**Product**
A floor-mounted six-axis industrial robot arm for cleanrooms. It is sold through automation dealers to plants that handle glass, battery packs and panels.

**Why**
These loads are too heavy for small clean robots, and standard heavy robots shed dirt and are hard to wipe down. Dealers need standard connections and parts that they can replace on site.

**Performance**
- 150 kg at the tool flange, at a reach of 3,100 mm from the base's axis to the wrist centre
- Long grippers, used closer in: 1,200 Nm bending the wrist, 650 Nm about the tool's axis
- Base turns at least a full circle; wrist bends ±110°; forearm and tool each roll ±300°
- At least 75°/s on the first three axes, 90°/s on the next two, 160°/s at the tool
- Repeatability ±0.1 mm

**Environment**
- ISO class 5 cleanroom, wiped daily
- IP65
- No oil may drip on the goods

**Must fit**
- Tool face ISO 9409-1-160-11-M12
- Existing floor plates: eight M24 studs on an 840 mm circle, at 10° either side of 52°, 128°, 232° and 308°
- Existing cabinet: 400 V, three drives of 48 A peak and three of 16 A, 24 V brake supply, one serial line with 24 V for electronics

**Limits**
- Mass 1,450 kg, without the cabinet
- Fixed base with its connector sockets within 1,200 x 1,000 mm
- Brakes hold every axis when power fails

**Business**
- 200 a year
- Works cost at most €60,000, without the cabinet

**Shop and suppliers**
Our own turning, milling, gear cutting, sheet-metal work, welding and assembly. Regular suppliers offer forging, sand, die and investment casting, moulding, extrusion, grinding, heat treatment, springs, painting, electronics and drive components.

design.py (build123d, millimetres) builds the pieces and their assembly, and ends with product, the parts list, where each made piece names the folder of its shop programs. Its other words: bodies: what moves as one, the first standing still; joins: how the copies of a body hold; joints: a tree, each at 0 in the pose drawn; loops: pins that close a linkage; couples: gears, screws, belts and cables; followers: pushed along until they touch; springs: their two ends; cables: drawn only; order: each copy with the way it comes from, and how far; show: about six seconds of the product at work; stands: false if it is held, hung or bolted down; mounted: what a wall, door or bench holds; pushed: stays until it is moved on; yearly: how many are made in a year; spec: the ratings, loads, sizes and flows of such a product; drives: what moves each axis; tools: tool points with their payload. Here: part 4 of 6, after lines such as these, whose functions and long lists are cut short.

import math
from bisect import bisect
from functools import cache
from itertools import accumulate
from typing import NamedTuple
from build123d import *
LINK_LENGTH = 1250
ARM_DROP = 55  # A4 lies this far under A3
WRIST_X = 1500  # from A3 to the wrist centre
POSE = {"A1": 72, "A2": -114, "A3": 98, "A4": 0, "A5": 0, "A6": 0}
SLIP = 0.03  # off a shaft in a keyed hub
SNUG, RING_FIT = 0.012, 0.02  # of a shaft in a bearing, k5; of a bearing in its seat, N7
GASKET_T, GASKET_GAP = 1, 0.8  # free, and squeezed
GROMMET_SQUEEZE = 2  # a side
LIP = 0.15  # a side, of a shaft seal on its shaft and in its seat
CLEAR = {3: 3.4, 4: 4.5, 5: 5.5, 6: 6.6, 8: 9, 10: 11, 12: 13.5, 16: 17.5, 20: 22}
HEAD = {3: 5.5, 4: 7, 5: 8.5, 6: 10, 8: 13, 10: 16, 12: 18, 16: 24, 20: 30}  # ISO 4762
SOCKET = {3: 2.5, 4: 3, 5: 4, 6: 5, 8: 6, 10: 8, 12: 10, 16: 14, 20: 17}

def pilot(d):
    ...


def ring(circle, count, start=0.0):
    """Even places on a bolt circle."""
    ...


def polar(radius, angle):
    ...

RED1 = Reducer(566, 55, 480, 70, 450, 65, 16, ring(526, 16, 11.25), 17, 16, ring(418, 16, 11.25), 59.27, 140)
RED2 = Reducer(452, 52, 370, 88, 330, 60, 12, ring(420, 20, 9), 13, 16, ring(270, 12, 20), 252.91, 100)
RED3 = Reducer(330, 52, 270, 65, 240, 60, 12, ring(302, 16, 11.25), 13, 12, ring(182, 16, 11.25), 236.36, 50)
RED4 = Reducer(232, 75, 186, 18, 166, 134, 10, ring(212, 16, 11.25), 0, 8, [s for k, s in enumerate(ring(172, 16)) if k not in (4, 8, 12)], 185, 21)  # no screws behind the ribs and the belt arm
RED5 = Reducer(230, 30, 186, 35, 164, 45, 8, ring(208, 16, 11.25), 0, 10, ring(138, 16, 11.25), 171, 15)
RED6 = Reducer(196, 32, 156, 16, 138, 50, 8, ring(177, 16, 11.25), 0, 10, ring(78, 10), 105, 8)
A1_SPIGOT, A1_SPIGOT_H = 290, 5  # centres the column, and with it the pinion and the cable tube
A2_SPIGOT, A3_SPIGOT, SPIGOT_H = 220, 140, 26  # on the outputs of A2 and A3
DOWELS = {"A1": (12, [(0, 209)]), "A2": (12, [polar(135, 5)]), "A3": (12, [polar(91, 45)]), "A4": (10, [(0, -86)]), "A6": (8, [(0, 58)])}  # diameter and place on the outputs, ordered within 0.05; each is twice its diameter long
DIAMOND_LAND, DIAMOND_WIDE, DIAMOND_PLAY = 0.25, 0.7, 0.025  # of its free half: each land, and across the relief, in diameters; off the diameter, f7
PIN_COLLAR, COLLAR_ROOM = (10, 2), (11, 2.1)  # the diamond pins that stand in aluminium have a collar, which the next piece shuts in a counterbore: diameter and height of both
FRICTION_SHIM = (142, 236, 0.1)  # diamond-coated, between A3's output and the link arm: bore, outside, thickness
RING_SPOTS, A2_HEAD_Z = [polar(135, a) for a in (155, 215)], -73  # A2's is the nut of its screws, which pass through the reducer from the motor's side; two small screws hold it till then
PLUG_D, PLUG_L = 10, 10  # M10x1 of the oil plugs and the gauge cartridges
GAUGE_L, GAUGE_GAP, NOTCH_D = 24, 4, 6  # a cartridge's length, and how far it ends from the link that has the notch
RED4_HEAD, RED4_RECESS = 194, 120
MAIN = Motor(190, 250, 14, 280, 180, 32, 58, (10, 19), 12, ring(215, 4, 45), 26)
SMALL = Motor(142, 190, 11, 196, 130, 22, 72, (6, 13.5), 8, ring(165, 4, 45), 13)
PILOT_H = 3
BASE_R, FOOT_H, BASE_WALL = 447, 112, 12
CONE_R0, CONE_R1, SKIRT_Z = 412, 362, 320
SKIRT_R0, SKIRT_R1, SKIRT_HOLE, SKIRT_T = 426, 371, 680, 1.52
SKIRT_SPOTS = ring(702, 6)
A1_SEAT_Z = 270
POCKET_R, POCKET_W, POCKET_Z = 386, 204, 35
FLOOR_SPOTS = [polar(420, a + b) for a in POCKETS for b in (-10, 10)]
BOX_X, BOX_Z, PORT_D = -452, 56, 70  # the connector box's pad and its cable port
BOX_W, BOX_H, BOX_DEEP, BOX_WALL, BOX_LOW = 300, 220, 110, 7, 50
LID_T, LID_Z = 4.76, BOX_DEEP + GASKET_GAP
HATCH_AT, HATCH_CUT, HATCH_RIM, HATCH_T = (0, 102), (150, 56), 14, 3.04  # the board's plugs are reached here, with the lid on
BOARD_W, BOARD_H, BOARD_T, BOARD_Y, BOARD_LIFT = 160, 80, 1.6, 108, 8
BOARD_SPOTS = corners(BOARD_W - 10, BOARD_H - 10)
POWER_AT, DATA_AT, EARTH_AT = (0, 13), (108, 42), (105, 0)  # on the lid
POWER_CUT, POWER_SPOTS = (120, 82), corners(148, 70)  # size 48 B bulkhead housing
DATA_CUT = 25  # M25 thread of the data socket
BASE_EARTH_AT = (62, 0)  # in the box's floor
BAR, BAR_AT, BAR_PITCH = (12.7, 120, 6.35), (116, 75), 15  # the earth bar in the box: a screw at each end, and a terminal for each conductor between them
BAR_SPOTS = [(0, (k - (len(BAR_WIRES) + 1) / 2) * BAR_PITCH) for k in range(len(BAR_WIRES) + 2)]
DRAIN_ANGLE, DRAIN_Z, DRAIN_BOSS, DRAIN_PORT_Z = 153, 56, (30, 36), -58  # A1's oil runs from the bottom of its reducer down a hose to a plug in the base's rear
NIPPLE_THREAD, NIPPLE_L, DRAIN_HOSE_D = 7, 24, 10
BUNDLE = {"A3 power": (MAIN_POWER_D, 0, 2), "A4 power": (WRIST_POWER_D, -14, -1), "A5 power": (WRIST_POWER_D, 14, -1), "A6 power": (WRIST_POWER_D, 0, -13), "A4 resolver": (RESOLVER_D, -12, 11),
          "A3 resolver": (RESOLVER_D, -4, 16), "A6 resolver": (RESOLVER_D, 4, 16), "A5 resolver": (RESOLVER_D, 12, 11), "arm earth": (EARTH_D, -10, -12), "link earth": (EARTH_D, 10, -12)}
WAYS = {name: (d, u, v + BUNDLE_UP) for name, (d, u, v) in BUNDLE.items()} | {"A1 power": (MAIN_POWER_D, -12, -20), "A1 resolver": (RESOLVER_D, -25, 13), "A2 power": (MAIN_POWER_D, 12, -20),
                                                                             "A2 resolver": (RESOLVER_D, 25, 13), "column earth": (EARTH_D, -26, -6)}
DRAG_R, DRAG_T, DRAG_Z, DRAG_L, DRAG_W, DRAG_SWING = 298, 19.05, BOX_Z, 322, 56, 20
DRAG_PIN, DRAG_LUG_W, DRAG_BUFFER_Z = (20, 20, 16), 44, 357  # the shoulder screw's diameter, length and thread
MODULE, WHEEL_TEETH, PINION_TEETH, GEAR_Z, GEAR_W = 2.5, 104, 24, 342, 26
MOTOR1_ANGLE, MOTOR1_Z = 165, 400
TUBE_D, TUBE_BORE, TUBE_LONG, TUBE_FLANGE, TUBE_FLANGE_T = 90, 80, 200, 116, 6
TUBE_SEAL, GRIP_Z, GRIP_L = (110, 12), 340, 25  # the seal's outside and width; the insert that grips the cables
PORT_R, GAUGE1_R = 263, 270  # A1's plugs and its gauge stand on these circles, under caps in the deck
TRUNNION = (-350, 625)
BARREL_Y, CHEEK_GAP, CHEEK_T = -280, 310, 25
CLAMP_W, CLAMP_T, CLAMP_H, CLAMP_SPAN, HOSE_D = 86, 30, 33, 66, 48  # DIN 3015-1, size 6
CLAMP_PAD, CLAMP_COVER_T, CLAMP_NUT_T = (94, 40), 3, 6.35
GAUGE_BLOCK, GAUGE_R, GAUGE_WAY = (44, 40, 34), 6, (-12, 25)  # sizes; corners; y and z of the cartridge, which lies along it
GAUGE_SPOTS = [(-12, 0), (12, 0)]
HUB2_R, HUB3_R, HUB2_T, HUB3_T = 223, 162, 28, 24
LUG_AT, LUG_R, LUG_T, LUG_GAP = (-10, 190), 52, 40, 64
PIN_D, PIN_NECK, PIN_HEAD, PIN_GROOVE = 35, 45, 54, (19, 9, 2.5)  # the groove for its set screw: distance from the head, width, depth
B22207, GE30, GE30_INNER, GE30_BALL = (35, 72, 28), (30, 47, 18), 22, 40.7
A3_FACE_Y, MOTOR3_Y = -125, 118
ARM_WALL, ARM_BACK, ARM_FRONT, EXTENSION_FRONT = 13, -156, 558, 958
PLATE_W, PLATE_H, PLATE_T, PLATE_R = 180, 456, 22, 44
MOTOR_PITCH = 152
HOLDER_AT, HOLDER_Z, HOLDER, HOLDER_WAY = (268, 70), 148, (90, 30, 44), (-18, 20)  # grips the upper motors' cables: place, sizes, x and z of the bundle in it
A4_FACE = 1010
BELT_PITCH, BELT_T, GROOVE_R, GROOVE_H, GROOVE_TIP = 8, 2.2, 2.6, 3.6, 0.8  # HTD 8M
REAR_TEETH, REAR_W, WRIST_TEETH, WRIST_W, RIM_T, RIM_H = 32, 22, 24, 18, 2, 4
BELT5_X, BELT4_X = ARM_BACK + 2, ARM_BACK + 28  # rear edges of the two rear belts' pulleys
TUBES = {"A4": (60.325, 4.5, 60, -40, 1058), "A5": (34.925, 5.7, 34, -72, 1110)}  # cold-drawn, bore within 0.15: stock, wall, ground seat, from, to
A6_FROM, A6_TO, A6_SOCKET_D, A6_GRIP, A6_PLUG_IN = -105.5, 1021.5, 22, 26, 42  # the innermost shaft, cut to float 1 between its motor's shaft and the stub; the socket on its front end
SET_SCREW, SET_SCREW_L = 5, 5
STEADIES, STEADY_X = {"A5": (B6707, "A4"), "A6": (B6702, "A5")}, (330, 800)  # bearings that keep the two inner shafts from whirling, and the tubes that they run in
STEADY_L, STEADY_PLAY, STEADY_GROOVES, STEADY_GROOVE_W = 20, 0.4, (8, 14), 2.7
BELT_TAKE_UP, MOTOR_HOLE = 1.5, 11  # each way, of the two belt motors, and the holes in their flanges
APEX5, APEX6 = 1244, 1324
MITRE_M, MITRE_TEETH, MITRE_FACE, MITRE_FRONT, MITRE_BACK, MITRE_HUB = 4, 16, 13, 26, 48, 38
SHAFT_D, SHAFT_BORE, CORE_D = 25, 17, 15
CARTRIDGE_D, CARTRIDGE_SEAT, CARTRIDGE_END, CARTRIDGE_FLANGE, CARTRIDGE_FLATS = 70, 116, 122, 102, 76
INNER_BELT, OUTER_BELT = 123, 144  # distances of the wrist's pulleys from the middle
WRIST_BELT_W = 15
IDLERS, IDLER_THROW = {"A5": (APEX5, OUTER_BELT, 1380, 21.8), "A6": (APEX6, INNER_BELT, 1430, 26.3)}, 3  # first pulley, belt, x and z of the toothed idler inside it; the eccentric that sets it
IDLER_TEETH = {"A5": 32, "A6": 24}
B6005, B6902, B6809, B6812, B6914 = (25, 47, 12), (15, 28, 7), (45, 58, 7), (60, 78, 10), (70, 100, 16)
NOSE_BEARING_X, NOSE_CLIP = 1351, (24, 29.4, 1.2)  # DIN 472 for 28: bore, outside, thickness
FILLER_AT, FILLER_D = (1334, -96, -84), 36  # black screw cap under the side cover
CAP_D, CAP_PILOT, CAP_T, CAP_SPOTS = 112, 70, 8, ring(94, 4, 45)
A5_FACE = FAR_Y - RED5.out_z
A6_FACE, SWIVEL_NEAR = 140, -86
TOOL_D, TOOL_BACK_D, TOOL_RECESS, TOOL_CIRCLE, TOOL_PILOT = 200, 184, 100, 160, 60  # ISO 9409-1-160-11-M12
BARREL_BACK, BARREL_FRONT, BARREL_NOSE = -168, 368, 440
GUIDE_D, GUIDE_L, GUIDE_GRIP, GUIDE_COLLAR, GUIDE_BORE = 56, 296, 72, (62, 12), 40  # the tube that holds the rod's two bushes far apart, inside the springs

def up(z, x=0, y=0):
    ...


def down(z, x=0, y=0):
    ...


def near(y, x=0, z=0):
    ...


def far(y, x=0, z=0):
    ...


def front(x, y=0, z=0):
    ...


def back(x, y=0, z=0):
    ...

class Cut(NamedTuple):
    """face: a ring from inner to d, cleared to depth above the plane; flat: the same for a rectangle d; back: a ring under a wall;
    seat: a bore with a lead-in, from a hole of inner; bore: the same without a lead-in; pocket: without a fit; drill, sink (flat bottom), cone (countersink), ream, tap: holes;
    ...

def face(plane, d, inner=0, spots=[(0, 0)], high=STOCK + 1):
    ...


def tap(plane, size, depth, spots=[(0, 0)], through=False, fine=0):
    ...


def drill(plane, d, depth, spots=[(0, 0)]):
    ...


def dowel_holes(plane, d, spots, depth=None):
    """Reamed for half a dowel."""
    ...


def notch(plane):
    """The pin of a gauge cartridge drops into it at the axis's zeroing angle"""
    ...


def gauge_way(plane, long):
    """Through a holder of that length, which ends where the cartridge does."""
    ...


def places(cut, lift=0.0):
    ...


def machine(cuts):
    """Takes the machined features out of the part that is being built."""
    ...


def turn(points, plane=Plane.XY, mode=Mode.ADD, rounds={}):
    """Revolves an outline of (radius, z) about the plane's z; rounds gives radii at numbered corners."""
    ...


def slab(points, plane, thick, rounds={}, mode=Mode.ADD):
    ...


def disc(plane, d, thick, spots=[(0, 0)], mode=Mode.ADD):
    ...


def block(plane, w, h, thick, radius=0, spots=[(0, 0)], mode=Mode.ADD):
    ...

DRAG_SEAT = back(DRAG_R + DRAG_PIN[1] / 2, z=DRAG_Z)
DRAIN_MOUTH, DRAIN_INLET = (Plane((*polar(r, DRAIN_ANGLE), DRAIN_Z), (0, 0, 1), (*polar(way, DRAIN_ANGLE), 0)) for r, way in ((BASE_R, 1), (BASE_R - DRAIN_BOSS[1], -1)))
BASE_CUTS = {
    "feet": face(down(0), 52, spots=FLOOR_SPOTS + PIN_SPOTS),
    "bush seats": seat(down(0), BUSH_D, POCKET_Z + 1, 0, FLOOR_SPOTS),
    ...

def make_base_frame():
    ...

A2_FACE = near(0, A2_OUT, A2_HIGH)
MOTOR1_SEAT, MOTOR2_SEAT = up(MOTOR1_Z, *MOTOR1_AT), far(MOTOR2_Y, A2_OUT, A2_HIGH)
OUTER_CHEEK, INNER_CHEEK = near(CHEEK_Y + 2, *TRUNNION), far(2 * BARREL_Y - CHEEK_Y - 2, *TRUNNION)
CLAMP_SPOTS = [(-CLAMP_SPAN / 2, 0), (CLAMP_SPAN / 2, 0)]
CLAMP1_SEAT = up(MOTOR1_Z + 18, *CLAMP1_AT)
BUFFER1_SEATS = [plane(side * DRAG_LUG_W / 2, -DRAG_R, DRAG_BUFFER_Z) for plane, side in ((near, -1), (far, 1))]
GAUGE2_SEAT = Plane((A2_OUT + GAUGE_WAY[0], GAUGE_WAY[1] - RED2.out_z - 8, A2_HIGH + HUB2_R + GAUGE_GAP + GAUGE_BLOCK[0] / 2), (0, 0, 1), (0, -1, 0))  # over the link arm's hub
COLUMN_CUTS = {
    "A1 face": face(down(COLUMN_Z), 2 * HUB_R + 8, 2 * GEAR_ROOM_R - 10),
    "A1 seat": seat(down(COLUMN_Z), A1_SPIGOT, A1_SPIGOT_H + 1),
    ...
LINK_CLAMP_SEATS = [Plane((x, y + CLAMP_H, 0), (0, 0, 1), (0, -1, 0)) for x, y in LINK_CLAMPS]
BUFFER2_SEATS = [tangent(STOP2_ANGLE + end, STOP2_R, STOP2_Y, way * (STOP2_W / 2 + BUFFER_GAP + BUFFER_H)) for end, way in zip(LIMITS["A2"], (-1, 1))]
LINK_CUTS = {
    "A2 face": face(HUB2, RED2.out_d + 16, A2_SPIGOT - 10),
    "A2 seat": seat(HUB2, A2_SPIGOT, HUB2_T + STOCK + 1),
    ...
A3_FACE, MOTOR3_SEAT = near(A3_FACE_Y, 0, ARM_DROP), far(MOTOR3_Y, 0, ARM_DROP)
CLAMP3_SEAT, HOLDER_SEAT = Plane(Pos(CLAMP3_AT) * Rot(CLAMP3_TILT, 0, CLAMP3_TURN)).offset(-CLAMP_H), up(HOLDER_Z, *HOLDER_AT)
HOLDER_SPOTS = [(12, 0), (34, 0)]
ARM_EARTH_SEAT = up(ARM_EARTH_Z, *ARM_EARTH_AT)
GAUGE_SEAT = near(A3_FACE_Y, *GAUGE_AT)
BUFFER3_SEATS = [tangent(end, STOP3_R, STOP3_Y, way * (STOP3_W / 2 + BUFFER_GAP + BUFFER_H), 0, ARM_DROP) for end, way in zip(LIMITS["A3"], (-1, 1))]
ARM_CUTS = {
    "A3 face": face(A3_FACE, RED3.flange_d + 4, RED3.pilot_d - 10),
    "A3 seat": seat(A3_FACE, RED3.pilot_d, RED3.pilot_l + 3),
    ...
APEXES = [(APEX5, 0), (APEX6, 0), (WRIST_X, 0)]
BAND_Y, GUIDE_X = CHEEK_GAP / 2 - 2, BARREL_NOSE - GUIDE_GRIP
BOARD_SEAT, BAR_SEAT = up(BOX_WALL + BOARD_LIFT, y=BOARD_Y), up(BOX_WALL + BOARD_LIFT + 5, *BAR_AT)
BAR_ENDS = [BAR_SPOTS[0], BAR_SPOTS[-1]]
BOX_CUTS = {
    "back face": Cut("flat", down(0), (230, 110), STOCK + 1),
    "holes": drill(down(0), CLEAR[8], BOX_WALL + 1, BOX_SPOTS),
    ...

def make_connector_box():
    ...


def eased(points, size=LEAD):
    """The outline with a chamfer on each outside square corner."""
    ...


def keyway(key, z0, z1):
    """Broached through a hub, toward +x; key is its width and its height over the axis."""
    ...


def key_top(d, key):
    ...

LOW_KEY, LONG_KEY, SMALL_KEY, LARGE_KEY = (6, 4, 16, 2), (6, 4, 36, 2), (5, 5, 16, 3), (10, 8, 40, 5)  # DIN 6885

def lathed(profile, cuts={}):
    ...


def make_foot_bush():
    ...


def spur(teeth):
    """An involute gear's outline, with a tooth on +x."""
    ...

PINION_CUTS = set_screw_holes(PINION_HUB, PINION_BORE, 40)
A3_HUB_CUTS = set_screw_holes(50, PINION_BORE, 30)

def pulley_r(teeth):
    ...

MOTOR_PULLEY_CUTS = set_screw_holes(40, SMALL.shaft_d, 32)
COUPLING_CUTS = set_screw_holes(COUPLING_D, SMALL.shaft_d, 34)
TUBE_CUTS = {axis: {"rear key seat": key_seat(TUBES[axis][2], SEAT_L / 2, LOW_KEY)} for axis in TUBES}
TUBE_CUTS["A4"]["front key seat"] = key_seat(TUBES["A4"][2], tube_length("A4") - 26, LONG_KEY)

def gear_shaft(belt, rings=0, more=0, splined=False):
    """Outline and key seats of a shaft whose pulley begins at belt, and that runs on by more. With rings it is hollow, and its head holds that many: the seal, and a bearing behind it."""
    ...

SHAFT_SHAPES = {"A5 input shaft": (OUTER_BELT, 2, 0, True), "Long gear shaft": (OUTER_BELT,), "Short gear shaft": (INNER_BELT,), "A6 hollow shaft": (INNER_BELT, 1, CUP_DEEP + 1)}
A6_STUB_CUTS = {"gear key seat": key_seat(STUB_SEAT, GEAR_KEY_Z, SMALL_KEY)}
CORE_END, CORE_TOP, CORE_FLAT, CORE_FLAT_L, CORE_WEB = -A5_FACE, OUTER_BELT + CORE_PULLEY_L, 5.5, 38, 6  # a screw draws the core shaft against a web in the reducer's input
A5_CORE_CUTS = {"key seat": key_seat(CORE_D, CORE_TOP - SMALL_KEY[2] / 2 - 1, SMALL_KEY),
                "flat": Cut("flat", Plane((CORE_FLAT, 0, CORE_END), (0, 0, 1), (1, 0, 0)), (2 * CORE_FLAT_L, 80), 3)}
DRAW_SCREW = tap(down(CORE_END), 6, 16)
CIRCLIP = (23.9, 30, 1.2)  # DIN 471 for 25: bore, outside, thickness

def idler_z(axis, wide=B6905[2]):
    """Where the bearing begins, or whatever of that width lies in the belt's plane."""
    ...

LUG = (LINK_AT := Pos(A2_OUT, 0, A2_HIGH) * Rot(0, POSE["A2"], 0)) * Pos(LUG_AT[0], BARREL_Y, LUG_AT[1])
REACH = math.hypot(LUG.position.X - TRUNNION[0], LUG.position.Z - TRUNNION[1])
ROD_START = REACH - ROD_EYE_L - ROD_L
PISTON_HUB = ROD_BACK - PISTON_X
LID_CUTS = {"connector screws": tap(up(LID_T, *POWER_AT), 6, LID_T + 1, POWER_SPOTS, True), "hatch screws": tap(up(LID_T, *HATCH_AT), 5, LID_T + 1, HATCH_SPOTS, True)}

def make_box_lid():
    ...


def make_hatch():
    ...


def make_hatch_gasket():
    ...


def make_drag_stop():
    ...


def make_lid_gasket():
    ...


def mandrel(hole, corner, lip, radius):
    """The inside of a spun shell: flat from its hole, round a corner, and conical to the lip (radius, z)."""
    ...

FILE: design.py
def spun(inside, thick):
    ends = [(inside.position_at(u), inside.tangent_at(u)) for u in (0, 1)]
    with BuildPart() as shell:
        with BuildSketch(Plane.XZ):
            with BuildLine():
                add(inside)
                for edge in inside.order_edges():
                    points = [edge @ u + Vector(abs((edge % u).Y), -abs((edge % u).X)) * thick for u in (0, 0.5, 1)]
                    ThreePointArc(*points) if edge.geom_type == GeomType.CIRCLE else Line(points[0], points[2])
                for at, way in ends:
                    Line(at, at + Vector(abs(way.Y), -abs(way.X)) * thick)
            make_face()
        revolve(axis=Axis.Z)
    return shell.part


SKIRT = (SKIRT_HOLE, SKIRT_R1 - 1.5, (SKIRT_R0 - 1.5, SKIRT_Z - FOOT_H - 1), 6)
SKIRT_CUTS = {"holes": drill(down(-SKIRT_T), CLEAR[5], SKIRT_T + 1, SKIRT_SPOTS)}
HUB_COVER, HUB_COVER_Y, HUB_COVER_T = (CLEAR[8], 148, (152, 20), 6), -112, 1.52


def make_skirt():
    with BuildPart() as skirt:
        add(spun(mandrel(*SKIRT), SKIRT_T))
        machine(SKIRT_CUTS)
    return skirt.part


def make_hub_cover():
    return spun(mandrel(*HUB_COVER), HUB_COVER_T)


# ================================================================ small milled pieces, and the board
GAUGE_CUTS = {
    "holes": drill(up(GAUGE_BLOCK[2]), CLEAR[6], GAUGE_BLOCK[2] + 0.5, GAUGE_SPOTS),
    "counterbores": Cut("sink", up(GAUGE_BLOCK[2]), 11, GAUGE_BLOCK[2] - 20, GAUGE_SPOTS),
}
GAUGE_END = front(GAUGE_BLOCK[0] / 2, *GAUGE_WAY)
GAUGE_HOLES = {"probe way": drill(GAUGE_END, 11, GAUGE_BLOCK[0] - GAUGE_L), "cartridge": gauge_way(GAUGE_END, GAUGE_BLOCK[0])}


def make_gauge_block():
    with BuildPart() as holder:
        block(Plane.XY, *GAUGE_BLOCK, GAUGE_R)
        machine(GAUGE_CUTS | GAUGE_HOLES)
    return holder.part


BAR_CUTS = {"holes": drill(up(BAR[2]), CLEAR[5], BAR[2] + 1, BAR_ENDS), "terminals": tap(up(BAR[2]), 5, BAR[2] + 1, BAR_SPOTS[1:-1], True)}


def make_earth_bar():
    with BuildPart() as bar:
        block(Plane.XY, *BAR)
        machine(BAR_CUTS)
    return bar.part


CLAMP_NUT_CUTS = {"threads": tap(up(CLAMP_NUT_T), 6, CLAMP_NUT_T + 1, CLAMP_SPOTS, True)}


def clamp_nut_outline():
    with BuildSketch() as sketch:
        RectangleRounded(CLAMP_W, CLAMP_T, 4)
    return sketch.sketch


def make_clamp_nut_plate():
    with BuildPart() as plate:
        extrude(clamp_nut_outline(), CLAMP_NUT_T, dir=(0, 0, 1))
        machine(CLAMP_NUT_CUTS)
    return plate.part


def make_resolver_board():
    with BuildPart() as board:
        block(Plane.XY, BOARD_W, BOARD_H, BOARD_T)
        disc(up(-1), 3.2, 4, BOARD_SPOTS, Mode.SUBTRACT)
    return board.part


# ================================================================ bought parts
@cache
def sleeve(bore, outside, length, z=0.0):
    with BuildPart() as part:
        turn([(bore / 2, z), (outside / 2, z), (outside / 2, z + length), (bore / 2, z + length)])
    return part.part


def hexagon(plane, across, thick, mode=Mode.ADD):
    slab(ring(across * 2 / math.sqrt(3), 6), plane, thick, mode=mode)


def shank(size, length, top=0.0):
    tip = min(0.6, 0.12 * size)
    return [(size / 2, top), (size / 2, tip - length), (size / 2 - tip, -length), (0, -length)]


@cache
def cap_screw(size, length):
    r = HEAD[size] / 2
    with BuildPart() as screw:
        turn([(0, size), (0.88 * r, size), (r, 0.9 * size), (r, 0), *shank(size, length)])
        hexagon(down(size), SOCKET[size], 0.55 * size, Mode.SUBTRACT)
    return screw.part


@cache
def button_screw(size, length):
    r, high = {5: (4.75, 2.75), 6: (5.25, 3.3), 8: (7, 4.4)}[size]
    with BuildPart() as screw:
        turn([(0, high), (0.42 * r, high), (0.9 * r, 0.4 * high), (r, 0.15 * high), (r, 0), *shank(size, length)])
        hexagon(down(high), 0.6 * size, 0.55 * high, Mode.SUBTRACT)
    return screw.part


@cache
def sunk_screw(size, length):
    with BuildPart() as screw:
        turn([(0, 0), (1.12 * size, 0), *shank(size, length, -0.62 * size)])
        hexagon(down(0), 0.6 * size, 0.45 * size, Mode.SUBTRACT)
    return screw.part


@cache
def set_screw(size, length):
    with BuildPart() as screw:
        turn([(0, 0), *shank(size, length)])
        hexagon(down(0), size / 2, 0.4 * size, Mode.SUBTRACT)
    return screw.part


def make_drag_stop_screw():
    d, long, size = DRAG_PIN
    with BuildPart() as screw:
        turn([(0, long + 14), (15, long + 14), (15, long), (d / 2 - 0.02, long), (d / 2 - 0.02, 0), *shank(size, 22)])
        hexagon(down(long + 14), 10, 7, Mode.SUBTRACT)
    return screw.part


@cache
def dowel(d):
    return lathed(eased([(0, 0), ((d + SNUG) / 2, 0), ((d + SNUG) / 2, 2 * d), (0, 2 * d)], 1))


def diamond_pin(d):
    """A dowel whose free half bears on two lands, toward +y and -y."""
    r, land, wide = (d - DIAMOND_PLAY) / 2, DIAMOND_LAND * d / 2, DIAMOND_WIDE * d / 2
    edge = math.sqrt(r ** 2 - land ** 2)
    with BuildPart() as pin:
        turn(eased([(0, 0), ((d + SNUG) / 2, 0), ((d + SNUG) / 2, d - 1), (r, d - 1), (r, 2 * d), (0, 2 * d)], 1))
        for side in (1, -1):
            slab([(side * x, y) for x, y in ((wide, 0), (land, edge), (land, d), (d, d), (d, -d), (land, -d), (land, -edge))], up(d - 1), d + 2, mode=Mode.SUBTRACT)
    return pin.part


def collared_pin(d):
    with BuildPart() as pin:
        add(diamond_pin(d))
        disc(up(d / 2), d + SNUG, d / 2)
        disc(up(d), *PIN_COLLAR)
    return pin.part


@cache
def circlip(size):  # its lugs are left off
    with BuildPart() as clip:
        add(sleeve(*size))
        block(up(-1, size[1] / 2), size[1] / 2, 3 if size == CIRCLIP else size[1] / 4, size[2] + 2, mode=Mode.SUBTRACT)
    return clip.part


def make_friction_shim():
    """Its diamonds bite into both faces of the A3 joint."""
    with BuildPart() as shim:
        add(sleeve(*FRICTION_SHIM))
        disc(up(-1), CLEAR[RED3.out_screw], 3, RED3.out_spots, Mode.SUBTRACT)
        disc(up(-1), DOWELS["A3"][0] + 0.5, 3, DOWELS["A3"][1], Mode.SUBTRACT)
    return shim.part


def shaft_seal(size):
    return sleeve(size[0] - 2 * LIP, size[1] + 2 * LIP, size[2])


@cache
def nut(size, across, high):
    with BuildPart() as part:
        hexagon(Plane.XY, across, high)
        disc(Plane.XY, size, high, mode=Mode.SUBTRACT)
    return part.part


def make_eye_stud():
    return lathed([(0, 0), *shank(20, 55)])


@cache
def key(size):
    with BuildPart() as part:
        with BuildSketch(Plane.XY.offset(-size[3])):
            SlotOverall(size[2], size[0])
        extrude(amount=size[1])
    return part.part


def inner_ring(size):
    return sleeve(size[0], size[0] + 0.32 * (size[1] - size[0]), size[2])


def outer_ring(size):
    """With the balls or rollers and the seals"""
    return sleeve(size[0] + 0.32 * (size[1] - size[0]) + 0.1, size[1], size[2])


def make_trunnion_bearing_inner_ring():
    with BuildPart() as part:
        Sphere(GE30_BALL / 2)
        add(sleeve(*GE30[:2], GE30_INNER, -GE30_INNER / 2), mode=Mode.INTERSECT)
    return part.part


def make_trunnion_bearing_outer_ring():
    with BuildPart() as part:
        add(sleeve(*GE30, -GE30[2] / 2))
        Sphere(GE30_BALL / 2 + 0.05, mode=Mode.SUBTRACT)
    return part.part


@cache
def o_ring(bore, cord):
    with BuildPart() as part:
        Torus((bore + cord) / 2, cord / 2)
    return part.part


@cache
def belt(teeth, centres, width):
    """The backs of a pair of belts, which run edge to edge and are drawn as one band, round two equal pulleys along +x; their teeth, which lie in the grooves, are left off"""
    d = 2 * pulley_r(teeth)
    with BuildPart() as part:
        with BuildSketch(Plane.XY.shift_origin((centres / 2, 0, 0))):
            SlotCenterToCenter(centres, d + 2 * BELT_T)
            SlotCenterToCenter(centres, d + 0.04, mode=Mode.SUBTRACT)
        extrude(amount=width)
    return part.part


def wrist_belt(axis):
    """The same, from its first pulley to the A5 axis, with an idler that lifts its upper run from inside."""
    start, _, x, z = IDLERS[axis]
    first, last, idler = Vector(), Vector(WRIST_X - start, 0), Vector(x - start, z)
    with BuildPart() as part:
        with BuildSketch():
            for thick, mode in ((BELT_T, Mode.ADD), (0.02, Mode.SUBTRACT)):
                round_pulley, round_idler = pulley_r(WRIST_TEETH) + thick, pulley_r(IDLER_TEETH[axis]) + thick
                a, b = ((idler - p).normalized().rotate(Axis.Z, side * math.degrees(math.acos((round_pulley - round_idler) / (idler - p).length))) for p, side in ((first, 1), (last, -1)))
                with BuildLine():
                    ThreePointArc(first + a * round_pulley, first - Vector(round_pulley, 0), first - Vector(0, round_pulley))
                    Line(first - Vector(0, round_pulley), last - Vector(0, round_pulley))
                    ThreePointArc(last - Vector(0, round_pulley), last + Vector(round_pulley, 0), last + b * round_pulley)
                    Line(last + b * round_pulley, idler + b * round_idler)
                    ThreePointArc(idler + b * round_idler, idler + Vector(0, round_idler), idler + a * round_idler)
                    Line(idler + a * round_idler, first + a * round_pulley)
                make_face(mode=mode)
        extrude(amount=WRIST_BELT_W, dir=(0, 0, 1))
    return part.part


# ---------------------------------------------------------------- sealed cycloidal reducers: case, output carrier, input, two main bearings, lip seals at both ends and on the input
SEAL_T = 7
COLLAR, COLLAR_Z = 6, 12  # the bearing that locates the input in the carrier
INPUTS = {"A1": (150, -69, GEAR_Z - A1_SEAT_Z), "A2": (56, -110, -40), "A3": (56, -65, -8), "A4": (78, -18, 50), "A5": (30, -35, CORE_WEB), "A6": (40, -16, 8)}  # outside, from, to
REDUCERS = {"A1": RED1, "A2": RED2, "A3": RED3, "A4": RED4, "A5": RED5, "A6": RED6}
PORTS = {"A1": (90, 270), "A2": (180, 270), "A3": (180, 225), "A4": (0, 270), "A5": (90, 270), "A6": (0, 270)}  # angles of two oil plugs
GAUGE_LUGS = {"A4": (RED4_HEAD / 2, 96), "A5": (RED5.out_d / 2, 37), "A6": (RED6.out_d / 2, 41)}  # the wrist's gauges stand in a lug of the case: radius of the output's rim, and z
GAUGE_ANGLE = 45


def main_bearing(red):
    """Bore, outside, width, and where the two stand."""
    wide = round(0.16 * (red.flange_t + red.pilot_l))
    return red.out_d - 12, red.out_d + round(0.4 * (red.pilot_d - red.out_d)), wide, (4 + SEAL_T - red.pilot_l, red.flange_t - SEAL_T - 3 - wide)


def seal_ring(red):
    return red.pilot_d + 6


def ports(axis):
    red = REDUCERS[axis]
    if axis == "A1":
        return [up(red.flange_t - 0.5, *polar(PORT_R, a)) for a in PORTS[axis]]
    return [radial(red.flange_d / 2 - 0.5, a, red.flange_t / 2) for a in PORTS[axis]]


def radial(radius, angle, z):
    return Plane((*polar(radius, angle), z), (0, 0, 1), (*polar(1, angle), 0))


DRAIN_PORT = radial(RED1.pilot_d / 2 - 0.5, DRAIN_ANGLE, DRAIN_PORT_Z)


def gauge_lug(axis, lift=GAUGE_GAP + GAUGE_L):
    """A plane that far over the notch."""
    return radial(GAUGE_LUGS[axis][0] + lift, GAUGE_ANGLE, GAUGE_LUGS[axis][1])


def input_seals(axis):
    """Where they begin. Oil can't pass the other inputs, whose bores are blind; A1's shares its oil with the gear room over it."""
    return [1 - REDUCERS[axis].pilot_l, *([INPUTS[axis][2] - SEAL_T] if axis in ("A4", "A5") else [])]


def reducer_taps(axis):
    red = REDUCERS[axis]
    taps = {} if axis in ("A1", "A2") else {"link": Cut("tap", up(red.out_z), red.out_screw, 2 * red.out_screw, red.out_spots, through=True)}
    return taps | ({"cover": Cut("tap", up(red.out_z + SPIGOT_H), 8, 16, through=True)} if axis == "A2" else {})


def port_taps(axis):
    taps = {k: tap(plane, PLUG_D, PLUG_L + 3, through=True, fine=1) for k, plane in enumerate(ports(axis))}
    taps |= {"drain": tap(DRAIN_PORT, PLUG_D, NIPPLE_THREAD + 0.5, through=True, fine=1)} if axis == "A1" else {}
    return taps | ({"gauge": gauge_way(gauge_lug(axis), GAUGE_L)} if axis in GAUGE_LUGS else {})


@cache
def reducer_case(axis):
    red = REDUCERS[axis]
    _, outside, wide, seats = main_bearing(red)
    bore, top = red.out_d / 2 + 0.05, red.flange_t
    with BuildPart() as case:
        turn(eased([(bore, 1 + SEAL_T - red.pilot_l), (bore + 6, 1 + SEAL_T - red.pilot_l), (bore + 6, -red.pilot_l), (pilot(red.pilot_d) / 2, -red.pilot_l), (pilot(red.pilot_d) / 2, 0), (red.flange_d / 2, 0),
                    (red.flange_d / 2, top), (bore + 6, top), (bore + 6, top - SEAL_T), (bore, top - SEAL_T)], 1))
        if axis in GAUGE_LUGS:
            (rim, z), reach = GAUGE_LUGS[axis], red.flange_d / 2 - 2
            inner, outer = max(rim + GAUGE_GAP, bore + 7), min(rim + GAUGE_GAP + GAUGE_L, reach)
            block(up(top - 1).rotated((0, 0, GAUGE_ANGLE)), outer - inner, 18, z + 8 - top, 2, [((inner + outer) / 2, 0)])
        if axis == "A1":
            machine({"notch": notch(up(top, -GAUGE1_R)), "drain": drill(DRAIN_PORT, 6, 16), "drain face": face(DRAIN_PORT, 17)})
        for z in seats:
            disc(up(z), outside, wide, mode=Mode.SUBTRACT)
        if red.case_sink:
            disc(down(top), HEAD[red.case_screw] + 2, red.case_sink, red.case_spots, Mode.SUBTRACT)
            add(sleeve(seal_ring(red) - 1, seal_ring(red) + 7.4, 2.3), mode=Mode.SUBTRACT)  # for the O-ring
        machine({"holes": drill(up(top), CLEAR[red.case_screw], top + 1, red.case_spots), **port_taps(axis)})
    return case.part


@cache
def reducer_output(axis):
    red, (input_d, _, input_end) = REDUCERS[axis], INPUTS[axis]
    bore, _, wide, seats = main_bearing(red)
    with BuildPart() as output:
        turn(eased([(0, 1 - red.pilot_l), (red.out_d / 2, 1 - red.pilot_l), (red.out_d / 2, red.out_z), (0, red.out_z)], 1))
        add([sleeve(bore - 0.1, red.out_d + 2, wide + 0.1, z - 0.05) for z in seats], mode=Mode.SUBTRACT)
        disc(up(-red.pilot_l), input_d + 0.1, input_end + red.pilot_l + 0.1, mode=Mode.SUBTRACT)
        disc(up(COLLAR_Z - red.pilot_l - 0.05), input_d + 2 * COLLAR + 0.1, COLLAR + 0.1, mode=Mode.SUBTRACT)
        for z in input_seals(axis):
            disc(up(z), input_d + 12, SEAL_T - 1, mode=Mode.SUBTRACT)
        if axis == "A1":
            turn(eased([(A1_SPIGOT / 2 - 6, red.out_z - 3), (pilot(A1_SPIGOT) / 2, red.out_z - 3), (pilot(A1_SPIGOT) / 2, red.out_z + A1_SPIGOT_H), (A1_SPIGOT / 2 - 6, red.out_z + A1_SPIGOT_H)], 1))
            machine({"holes": drill(up(red.out_z), CLEAR[16], red.out_z + red.pilot_l, red.out_spots)})
        elif axis == "A4":
            turn(eased([(0, red.flange_t + 12), (RED4_HEAD / 2, red.flange_t + 12), (RED4_HEAD / 2, red.out_z), (0, red.out_z)], 1))
            disc(down(red.out_z), RED4_RECESS, 24, mode=Mode.SUBTRACT)
            disc(Plane.XY, 40, red.out_z, mode=Mode.SUBTRACT)
        elif axis == "A5":
            disc(down(red.out_z), CAP_PILOT, 6, mode=Mode.SUBTRACT)
            disc(Plane.XY, 14, red.out_z, mode=Mode.SUBTRACT)  # for the draw screw
        else:
            d, high = {"A2": (A2_SPIGOT, SPIGOT_H), "A3": (A3_SPIGOT, SPIGOT_H), "A6": (TOOL_PILOT, 5)}[axis]
            turn(eased([(0, red.out_z - 3), (pilot(d) / 2, red.out_z - 3), (pilot(d) / 2, red.out_z + high), (0, red.out_z + high)], 1))
        if axis == "A2":
            disc(up(A2_HEAD_Z), CLEAR[16], red.out_z - A2_HEAD_Z, red.out_spots, Mode.SUBTRACT)
            disc(up(-red.pilot_l), HEAD[16] + 2, red.pilot_l + A2_HEAD_Z, red.out_spots, Mode.SUBTRACT)
        if axis != "A1":
            machine(reducer_taps(axis))
        if axis in DOWELS:
            machine({"dowel": dowel_holes(up(red.out_z), *DOWELS[axis])})
        if axis in GAUGE_LUGS:
            machine({"notch": notch(gauge_lug(axis, 0))})
    return output.part


@cache
def reducer_input(axis):
    d, z0, z1 = INPUTS[axis]
    bore, drive = {"A1": (TUBE_D + 12, None), "A2": (MAIN.shaft_d, MAIN.key), "A3": (MAIN.shaft_d, MAIN.key), "A4": (TUBES["A4"][2], key_top(TUBES["A4"][2], LOW_KEY)),
                   "A5": (CORE_D, None), "A6": (SHAFT_D, key_top(SHAFT_D, LOW_KEY))}[axis]
    with BuildPart() as part:
        disc(up(z0), d, z1 - z0)
        disc(up(COLLAR_Z - REDUCERS[axis].pilot_l), d + 2 * COLLAR, COLLAR)
        if axis == "A1":
            extrude(up(z1) * spur(WHEEL_TEETH), GEAR_W, dir=(0, 0, 1))
            disc(down(z1 + GEAR_W), *TUBE_SEAL, mode=Mode.SUBTRACT)
        end = z1 + {"A1": GEAR_W, "A4": 1, "A5": -CORE_WEB}.get(axis, -4)
        disc(up(z0), bore + SLIP, end - z0, mode=Mode.SUBTRACT)
        if drive:
            keyway(drive, z0, end - 1)
        if axis == "A5":
            block(up(z0, CORE_FLAT + 2.02), 4, 14, z1 - z0)
            disc(up(z0), CLEAR[DRAW_SCREW.d], z1 - z0, mode=Mode.SUBTRACT)
    return part.part


def reducer_bearing(axis):
    return sleeve(*main_bearing(REDUCERS[axis])[:3])


def reducer_seal(axis):
    red = REDUCERS[axis]
    return sleeve(red.out_d + 0.02, red.out_d + 12.1, SEAL_T - 1)


def input_seal(axis):
    return shaft_seal((INPUTS[axis][0], INPUTS[axis][0] + 12, SEAL_T - 1))


@cache
def make_oil_plug():
    with BuildPart() as plug:
        turn([(0, 0), *shank(PLUG_D, PLUG_L)])
        hexagon(down(0), 5, 4, Mode.SUBTRACT)
    return plug.part


@cache
def make_gauge_cartridge():
    """Its pin is drawn back by a spring, until the probe presses it down."""
    with BuildPart() as gauge:
        turn([(0, -1), (1.5, -1), (1.5, -3), (3.5, -3), (3.5, 0), *shank(PLUG_D, GAUGE_L)[:-1], (1.5, -GAUGE_L), (0, -GAUGE_L - 1.5)])
    return gauge.part


# ---------------------------------------------------------------- servomotors: housing, stator, rotor, brake, resolver
def motor_rooms(m):
    """Diameter, from and to of the stator, the brake and the resolver."""
    return [(round(d * m.square), round(-a * m.length), round(-b * m.length)) for d, a, b in ((0.88, 0.58, 0.09), (0.7, 0.78, 0.62), (0.36, 0.93, 0.83))]


class Plug(NamedTuple):
    thread: float
    pitch: float
    outside: float
    body: float
    reach: float


M23, M40, PLUG_THREAD_L = Plug(23, 1, 26, 21, 42), Plug(40, 1.5, 46, 34, 70), 10


def plug_sizes(m):
    return (M40 if m == MAIN else M23), M23


def sockets(m):
    """The mouths of the power and the resolver socket, which look toward the flange."""
    return [up(60 - m.length, m.square / 2 + out, side) for out, side in (((23, 14), (15, -26)) if m == MAIN else ((15, 16), (15, -16)))]


def octagon(square, slant):
    a, b = square / 2, slant / math.sqrt(2) - square / 2
    return [(a, b), (b, a), (-b, a), (-a, b), (-a, -b), (-b, -a), (b, -a), (a, -b)]


@cache
def motor_housing(m):
    slant = 2 * math.hypot(*m.spots[0]) - HEAD[m.screw] - 6
    with BuildPart() as housing:
        slab(octagon(m.square, m.corner_d - 4), down(0), m.flange_t)
        disc(Plane.XY, pilot(m.pilot_d), PILOT_H)
        slab(octagon(m.square - 4, slant - 4), down(0), m.length - 14)
        for a, b in ((0.04, 0.2), (0.21, 0.58), (0.59, 0.92)):  # end shield, stator case, brake cover
            slab(octagon(m.square, slant), down(-a * m.length), (b - a) * m.length)
        slab(octagon(m.square - 30, slant - 26), down(0), m.length)
        for mouth, size in zip(sockets(m), plug_sizes(m)):
            disc(mouth.offset(-34), size.outside + 1, 34)
            block(mouth.offset(-34), 22, size.body + 1, 24, 3, [(m.square / 2 + 6 - mouth.origin.X, 0)])
            disc(mouth.offset(-PLUG_THREAD_L - 2), size.thread, PLUG_THREAD_L + 2, mode=Mode.SUBTRACT)
        for d, z0, z1 in motor_rooms(m):
            disc(up(z0), d, z1 - z0, mode=Mode.SUBTRACT)
        disc(up(-0.95 * m.length), m.shaft_d + SLIP, m.length, mode=Mode.SUBTRACT)
        machine({"holes": drill(Plane.XY, CLEAR[m.screw] if m == MAIN else MOTOR_HOLE, m.flange_t + 1, m.spots)})
    return housing.part


@cache
def motor_rotor(m):
    (d, z0, z1), (width, top), r = motor_rooms(m)[0], m.key, (m.shaft_d - SLIP) / 2
    with BuildPart() as rotor:
        turn(eased([(0, -0.94 * m.length), (r, -0.94 * m.length), (r, z0 + 12), (0.28 * d, z0 + 12), (0.28 * d, z1 - 12), (r, z1 - 12), (r, m.shaft_l), (0, m.shaft_l)]))
        with BuildSketch(Plane((top, 0, m.shaft_l / 2 + 1), (0, 0, 1), (1, 0, 0))):
            SlotOverall(m.shaft_l - 10, width)
        extrude(amount=-8)
    return rotor.part


def motor_inside(m, k):
    """0: the stator, 1: the brake, 2: the resolver."""
    d, z0, z1 = motor_rooms(m)[k]
    return sleeve(0.56 * d + 2 if k == 0 else m.shaft_d + 1, d, z1 - z0, z0)


@cache
def motor_plug(size):
    thread, _, nut, body = (d / 2 for d in size[:4])
    with BuildPart() as plug:
        turn(eased([(0, -PLUG_THREAD_L), (thread, -PLUG_THREAD_L), (thread, 0), (nut, 0), (nut, 16), (body, 16), (body, size.reach - 8), (body - 2.5, size.reach), (0, size.reach)]))
    return plug.part


# ---------------------------------------------------------------- fittings
@cache
def buffer(d, high, stud):
    with BuildPart() as part:
        turn([(0, high), (d / 2 - 1, high), (d / 2, 0), *shank(*stud)], rounds={1: high / 6})
    return part.part


def make_drain_nipple():
    with BuildPart() as nipple:
        turn([(0, NIPPLE_L), (3.5, NIPPLE_L), (4, NIPPLE_L - 4), (4, 0), *shank(PLUG_D, NIPPLE_THREAD)])
        hexagon(Plane.XY, 14, 6)
        disc(up(-NIPPLE_THREAD), 5.5, NIPPLE_L + NIPPLE_THREAD, mode=Mode.SUBTRACT)
    return nipple.part


def make_vent_filter():
    with BuildPart() as vent:
        turn([(0, 0), *shank(8, 8)])
        hexagon(Plane.XY, 12, 6)
        disc(up(-8), 4, 12, mode=Mode.SUBTRACT)
        disc(far(-8, 0, 3), 2, 16, mode=Mode.SUBTRACT)
    return vent.part


@cache
def make_clamp_half():
    with BuildPart() as half:
        block(Plane.XY, CLAMP_W, CLAMP_T, CLAMP_H, 4)
        disc(far(-CLAMP_T, 0, CLAMP_H), HOSE_D, 2 * CLAMP_T, mode=Mode.SUBTRACT)
        disc(Plane.XY, CLEAR[6], CLAMP_H, CLAMP_SPOTS, Mode.SUBTRACT)
    return half.part


def make_clamp_cover():
    with BuildPart() as cover:
        block(Plane.XY, CLAMP_W, CLAMP_T, CLAMP_COVER_T, 4)
        disc(Plane.XY, CLEAR[6], CLAMP_COVER_T, CLAMP_SPOTS, Mode.SUBTRACT)
    return cover.part


@cache
def make_screw_cap():
    with BuildPart() as cap:
        turn([(0, 6), (FILLER_D / 2, 6), (FILLER_D / 2, 0), *shank(16, 14)], rounds={1: 2})
        hexagon(down(6), 10, 5, Mode.SUBTRACT)
    return cap.part


def make_cable_holder():
    with BuildPart() as holder:
        block(Plane.XY, *HOLDER, 4)
        fillet(holder.edges().group_by(Axis.Z)[-1], 3)
        disc(Plane.XY, CLEAR[5], 8, HOLDER_SPOTS, Mode.SUBTRACT)
        disc(up(8), 10, HOLDER[2], HOLDER_SPOTS, Mode.SUBTRACT)
        machine({name: drill(near(-HOLDER[1] / 2, *HOLDER_WAY), d, HOLDER[1] + 1, [(u, v)]) for name, (d, u, v) in BUNDLE.items() if "earth" not in name})
    return holder.part


def make_motor_connector():  # its inserts are screwed in from outside, so the lid comes off without them
    with BuildPart() as connector:
        block(Plane.XY, 165, 90, 4, 4)
        block(up(-20), POWER_CUT[0] - 2, POWER_CUT[1] - 2, 49, 4)
        block(up(12), POWER_CUT[0] - 8, POWER_CUT[1] - 8, 20, 2, mode=Mode.SUBTRACT)
        disc(up(12), 5, 12, [(x, -18) for x in range(-44, 45, 11)])
        disc(up(12), 2.5, 12, [(x, y) for x in range(-44, 45, 8) for y in (12, 24)])
        disc(Plane.XY, CLEAR[6], 4, POWER_SPOTS, Mode.SUBTRACT)
    return connector.part


def make_port_grommet():
    r = PORT_D / 2
    return lathed([(0, BOX_WALL + 3), (r + 6, BOX_WALL + 3), (r + 6, BOX_WALL), (r + GROMMET_SQUEEZE, BOX_WALL), (r + GROMMET_SQUEEZE, 2), (r - 0.5, 0), (r - 0.5, -39), (0, -39)],
                  {name: drill(up(BOX_WALL + 3), d, 60, [(u, v)]) for name, (d, u, v) in WAYS.items()})

def make_tube_grommet():
    r = TUBE_BORE / 2 + GROMMET_SQUEEZE
    return lathed(eased([(0, 0), (r, 0), (r, GRIP_L), (0, GRIP_L)], 3), {name: drill(up(GRIP_L), d, GRIP_L + 1, [(v, u)]) for name, (d, u, v) in WAYS.items()})


def make_sealing_cap():
    r, wall = B6902[1] / 2 + 0.15, 1.2
    return lathed([(r - wall, 0), (r, 0), (r, 7), (0, 7), (0, 7 - wall), (r - wall, 7 - wall)])


def make_data_socket():
    return lathed([(0, 8), (10, 8), (10, 22), (11.5, 22), (11.5, 4), (16, 4), (16, 0), (DATA_CUT / 2, 0), (DATA_CUT / 2, -14), (0, -14)])


# ================================================================ where things stand in the pose
BASE = Rot(0, 0, -POSE["A1"])
LINK = LINK_AT
ARM = LINK * Pos(LINK_LENGTH, 0, 0) * Rot(0, POSE["A3"], 0) * Pos(0, 0, -ARM_DROP)
SWIVEL = ARM * Pos(WRIST_X, 0, 0)
TILT = math.degrees(math.atan2(LUG.position.Z - TRUNNION[1], LUG.position.X - TRUNNION[0]))
BARREL = Pos(TRUNNION[0], BARREL_Y, TRUNNION[1]) * Rot(0, -TILT, 0)
BOX = BASE * Plane((BOX_X, 0, BOX_Z), (0, -1, 0), (-1, 0, 0)).location
LID = BOX * Pos(0, 0, LID_Z)
SQUEEZE = (GASKET_T - GASKET_GAP) / 2
PLATE = ARM * back(ARM_BACK).location
GAUGE_BLOCKS = [ARM * GAUGE_SEAT.location, GAUGE2_SEAT.location]
HATCH = LID * Pos(*HATCH_AT, LID_T)
DRAG = BASE * front(DRAG_R - DRAG_T / 2, z=DRAG_Z).location * Rot(0, 0, -DRAG_SWING)
FLIP = Rot(180, 0, 0)
FLANGE = SWIVEL * front(A6_FACE + RED6.out_z).location

GEARBOX = {"A1": BASE * Pos(0, 0, A1_SEAT_Z), "A2": A2_FACE.location, "A3": ARM * A3_FACE.location, "A4": ARM * front(A4_FACE).location,
           "A5": SWIVEL * far(A5_FACE).location, "A6": SWIVEL * front(A6_FACE).location}
CARRIER = GEARBOX | {"A1": Pos(0, 0, A1_SEAT_Z), "A2": LINK * near(0).location, "A3": LINK * near(A3_FACE_Y, LINK_LENGTH).location}
MOTOR = {"A1": MOTOR1_SEAT.location * FLIP, "A2": MOTOR2_SEAT.location * FLIP * Rot(0, 0, -90), "A3": ARM * MOTOR3_SEAT.location * FLIP * Rot(0, 0, 90),
         **{axis: ARM * front(ARM_BACK - PLATE_T, 0, z).location for axis, z in (("A4", MOTOR_PITCH), ("A5", -MOTOR_PITCH), ("A6", 0))}}
SIZE = {axis: MAIN if axis < "A4" else SMALL for axis in MOTOR}
ROTOR = MOTOR | {"A1": MOTOR["A1"] * Rot(0, 0, 180 / PINION_TEETH)}
MAINS, SMALLS = ("A1", "A2", "A3"), ("A4", "A5", "A6")
HALF_TOOTH = Rot(0, 0, 180 / MITRE_TEETH)


def from_apex(x, along, toward):
    """A mitre gear's axis: z from the apex outward, x toward its mate."""
    return ARM * Plane((x, 0, 0), toward, along).location


# the five cartridges, each with its shaft: the A5 input, the two cross shafts, the hollow shaft on A5, the A6 input
AHEAD, ASTERN, OUTWARD = (1, 0, 0), (-1, 0, 0), (0, -1, 0)
CARTRIDGES = [ARM * back(APEX5).location, *(ARM * near(0, x).location for x, _ in APEXES), SWIVEL * front(0).location * Rot(0, 0, 90)]
SHAFTS = [from_apex(APEX5, ASTERN, OUTWARD), from_apex(APEX5, OUTWARD, ASTERN) * HALF_TOOTH, from_apex(APEX6, OUTWARD, ASTERN) * HALF_TOOTH,
          from_apex(WRIST_X, OUTWARD, AHEAD) * HALF_TOOTH, from_apex(WRIST_X, AHEAD, OUTWARD)]
SHAFT_KINDS = ["A5 input shaft", "Long gear shaft", "Short gear shaft", "A6 hollow shaft", "Short gear shaft"]
STUB, CORE = from_apex(APEX6, ASTERN, OUTWARD), from_apex(WRIST_X, OUTWARD, AHEAD)
LINE = ARM * Plane((0, 0, 0), OUTWARD, AHEAD).location  # the drive tubes, their keys toward the link arm
MOTOR_SHAFT6 = MOTOR["A6"] * Rot(0, 0, 180)
ROTOR["A6"] = MOTOR_SHAFT6
INPUT = {"A1": Pos(0, 0, A1_SEAT_Z) * Rot(0, 0, MOTOR1_ANGLE), "A2": GEARBOX["A2"] * Rot(0, 0, -90), "A3": GEARBOX["A3"] * Rot(0, 0, 90), "A4": GEARBOX["A4"] * Rot(0, 0, 180),
         "A5": GEARBOX["A5"], "A6": GEARBOX["A6"] * Rot(0, 0, 180)}
PINION_AT, A3_SHAFT_AT, COUPLING_AT = ROTOR["A1"] * Pos(0, 0, MAIN.shaft_l) * FLIP, ROTOR["A3"] * Pos(0, 0, 4), ROTOR["A6"] * Pos(0, 0, 4)
MOTOR_PULLEYS = [ROTOR[a] * Pos(0, 0, x + REAR_W - ARM_BACK + PLATE_T) * FLIP for a, x in (("A4", BELT4_X), ("A5", BELT5_X))]
HUBS = [(PINION_AT, PINION_CUTS), (A3_SHAFT_AT, A3_HUB_CUTS), *((at, MOTOR_PULLEY_CUTS) for at in MOTOR_PULLEYS), (COUPLING_AT, COUPLING_CUTS)]
SET_SCREWS = [at * place for at, cuts in HUBS for cut in cuts.values() for place in places(cut, SET_SCREW_L + 1 - cut.depth - SLIP / 2)]
TUBE_AT = {axis: LINE * Pos(0, 0, TUBES[axis][3]) for axis in TUBES}
A6_SHAFT_AT = LINE * Pos(0, 0, A6_FROM)
STEADY_AT = [LINE * Pos(0, 0, x) for x in STEADY_X]
STEADY_RINGS_AT = [at * Pos(0, 0, z) for at in STEADY_AT for z in STEADY_GROOVES]
POSTS = {axis: ARM * near(-CARTRIDGE_SEAT, x, z).location for axis, (_, _, x, z) in IDLERS.items()}
IDLER_AT = {axis: at * Pos(0, 0, idler_z(axis)) for axis, at in POSTS.items()}
NOSE_END = LINE * Pos(0, 0, NOSE_BEARING_X + B6902[2])
STUB_BEARINGS = [LINE * Pos(0, 0, NOSE_BEARING_X), SHAFTS[0] * Pos(0, 0, MITRE_FRONT - 4 - B6902[2])]
CORE_BEARING = SHAFTS[3] * Pos(0, 0, OUTER_BELT + 1)
RING_AT = {axis: CARRIER[axis] * Pos(0, 0, REDUCERS[axis].out_z + hub) for axis, hub in (("A2", HUB2_T), ("A3", HUB3_T))}
PIN_LOCK = LINK * places(LINK_CUTS["pin lock"], PIN_NECK / 2 - PIN_GROOVE[2] + 20 - LUG_R)[0]
BUFFERS = [*(LINK * p.location for p in BUFFER2_SEATS), *(ARM * p.location for p in BUFFER3_SEATS), *(p.location for p in BUFFER1_SEATS)]
EARTH_POINTS = [ARM * ARM_EARTH_SEAT.location, places(COLUMN_CUTS["earth screw"])[0], LINK * LINK_CUTS["earth screw"].plane.location, BOX * Pos(*BASE_EARTH_AT, BOX_WALL)]
SERRATED_T, WASHER_T, BONDED_T, STUD_WASHER, NUT_H = 0.6, 1.6, 1.2, (8.4, 15, 0.8), 6.8
BAR_POINTS = [BOX * BAR_SEAT.location * Pos(x, y, BAR[2]) for x, y in BAR_ENDS + BAR_SPOTS[1:-1]]
STUD_NUTS = [LID * Pos(*EARTH_AT, LID_T + BONDED_T + k * (NUT_H + STUD_WASHER[2])) for k in (0, 1)]  # the first locks the stud in the lid; the second takes the cabinet's bonding conductor
NIPPLES = [GEARBOX["A1"] * DRAIN_PORT.location, BASE * DRAIN_INLET.location]
# Zeroing angles: A2 stands at -90, the other axes at 0
GAUGES = [COLUMN_CUTS["gauge"].plane.location, *(at * GAUGE_HOLES["cartridge"].plane.location for at in GAUGE_BLOCKS[::-1]), *(GEARBOX[axis] * gauge_lug(axis).location for axis in GAUGE_LUGS)]
CLAMPS = [CLAMP1_SEAT.location, ARM * CLAMP3_SEAT.location, *(LINK * plane.location for plane in LINK_CLAMP_SEATS)]
TRUNNIONS = [OUTER_CHEEK.location, INNER_CHEEK.location]
TRUNNION_BEARINGS = [BARREL * plane.location * Pos(0, 0, -GE30_INNER / 2) for plane in (near(-BAND_Y), far(BAND_Y))]
EYE = BARREL * near(0, REACH).location
GUIDE_AT = BARREL * front(BARREL_NOSE - GUIDE_L).location
PISTON_AT = BARREL * front(ROD_START - PISTON_HUB).location
CARTRIDGE_BEARINGS = [at * Pos(0, 0, z) for at in CARTRIDGES for z in (MITRE_BACK, CARTRIDGE_END - B6005[2])]
PULLEY_BEARINGS = [LINE * Pos(0, 0, x) for x in (ARM_BACK - B6809[2], BELT4_X)]
LOW_KEYS = [*(at * cuts[name].plane.location for name in ("gear key seat", "pulley key seat") for at, kind in zip(SHAFTS, SHAFT_KINDS) if name in (cuts := gear_shaft(*SHAFT_SHAPES[kind])[1])),
            *(TUBE_AT[axis] * TUBE_CUTS[axis]["rear key seat"].plane.location for axis in TUBES)]
SMALL_KEYS = [STUB * A6_STUB_CUTS["gear key seat"].plane.location, CORE * A5_CORE_CUTS["key seat"].plane.location]


def on(frame, cut, lift=0.0):
    return [frame * place for place in places(cut, lift)]


def case_screws(axis):
    red = REDUCERS[axis]
    return [GEARBOX[axis] * Pos(x, y, red.flange_t - red.case_sink) for x, y in red.case_spots]


def bearing_seats(axis):
    return [GEARBOX[axis] * Pos(0, 0, z) for z in main_bearing(REDUCERS[axis])[3]]


def seal_seats(axis):
    return [GEARBOX[axis] * Pos(0, 0, z) for z in (REDUCERS[axis].flange_t - SEAL_T, 2 - REDUCERS[axis].pilot_l)]


def input_seal_seats(axis):
    return [CARRIER[axis] * Pos(0, 0, z) for z in input_seals(axis)]


PINNED = {**{axis: (CARRIER[axis], dowel_holes(up(REDUCERS[axis].out_z), *pin)) for axis, pin in DOWELS.items()}, "plate": (ARM, ARM_CUTS["plate dowels"]), "extension": (ARM, ARM_CUTS["front dowel"])}


def diamond_seats(*joints):
    """In the last dowel hole of each joint; x points away from the joint's centre."""
    return [frame * cut.plane.location * Plane((*cut.spots[-1], -cut.d), (*cut.spots[-1], 0), (0, 0, 1)).location for frame, cut in map(PINNED.get, joints)]


def motor_screws(axes, lift=0.0):
    return [MOTOR[axis] * Pos(x, y, -SIZE[axis].flange_t - lift) * FLIP for axis in axes for x, y in SIZE[axis].spots]


def copies(shape, where):
    return [place * shape for place in where]


if __name__ == "__main__":
    WORLD = Location()
    assembly = Compound(children=[
        BASE * make_base_frame(),  # Base frame-1
        *copies(make_foot_bush(), [BASE * Pos(x, y, POCKET_Z) for x, y in FLOOR_SPOTS]),  # Foot bush
        BASE * down(SKIRT_Z).location * make_skirt(),  # Skirt-1
        *copies(button_screw(5, 12), on(BASE, BASE_CUTS["skirt screws"], SKIRT_T)),  # Skirt screw
        DRAG * make_drag_stop(),  # Drag stop-1
        BASE * DRAG_SEAT.location * make_drag_stop_screw(),  # Drag stop screw-1
        BOX * make_connector_box(),  # Connector box-1
        *copies(cap_screw(8, 20), on(BASE, BASE_CUTS["box screws"], BOX_WALL)),  # Box screw
        BOX * make_port_grommet(),  # Port grommet-1
        BOX * BOARD_SEAT.location * make_resolver_board(),  # Resolver board-1
        *copies(cap_screw(3, 8), on(BOX, BOX_CUTS["board screws"], BOARD_T)),  # Board screw
        EARTH_POINTS[3] * Pos(0, 0, SERRATED_T) * cap_screw(5, 16),  # Base earth screw-1
        BOX * Pos(0, 0, BOX_DEEP - SQUEEZE) * make_lid_gasket(),  # Lid gasket-1
        LID * make_box_lid(),  # Box lid-1
        *copies(button_screw(5, 16), on(BOX, BOX_CUTS["lid screws"], GASKET_GAP + LID_T)),  # Lid screw
        LID * Pos(*POWER_AT, LID_T) * make_motor_connector(),  # Motor connector-1
        *copies(cap_screw(6, 10), on(LID, LID_CUTS["connector screws"], 4)),  # Connector screw
        HATCH * Pos(0, 0, -SQUEEZE) * make_hatch_gasket(),  # Hatch gasket-1
        HATCH * Pos(0, 0, GASKET_GAP) * make_hatch(),  # Hatch-1
        *copies(button_screw(5, 10), on(LID, LID_CUTS["hatch screws"], GASKET_GAP + HATCH_T)),  # Hatch screw
        LID * Pos(*DATA_AT, LID_T) * make_data_socket(),  # Data socket-1
        LID * Pos(*DATA_AT, -5) * nut(DATA_CUT, 30, 5),  # Socket nut-1
        BOX * BAR_SEAT.location * make_earth_bar(),  # Earth bar-1
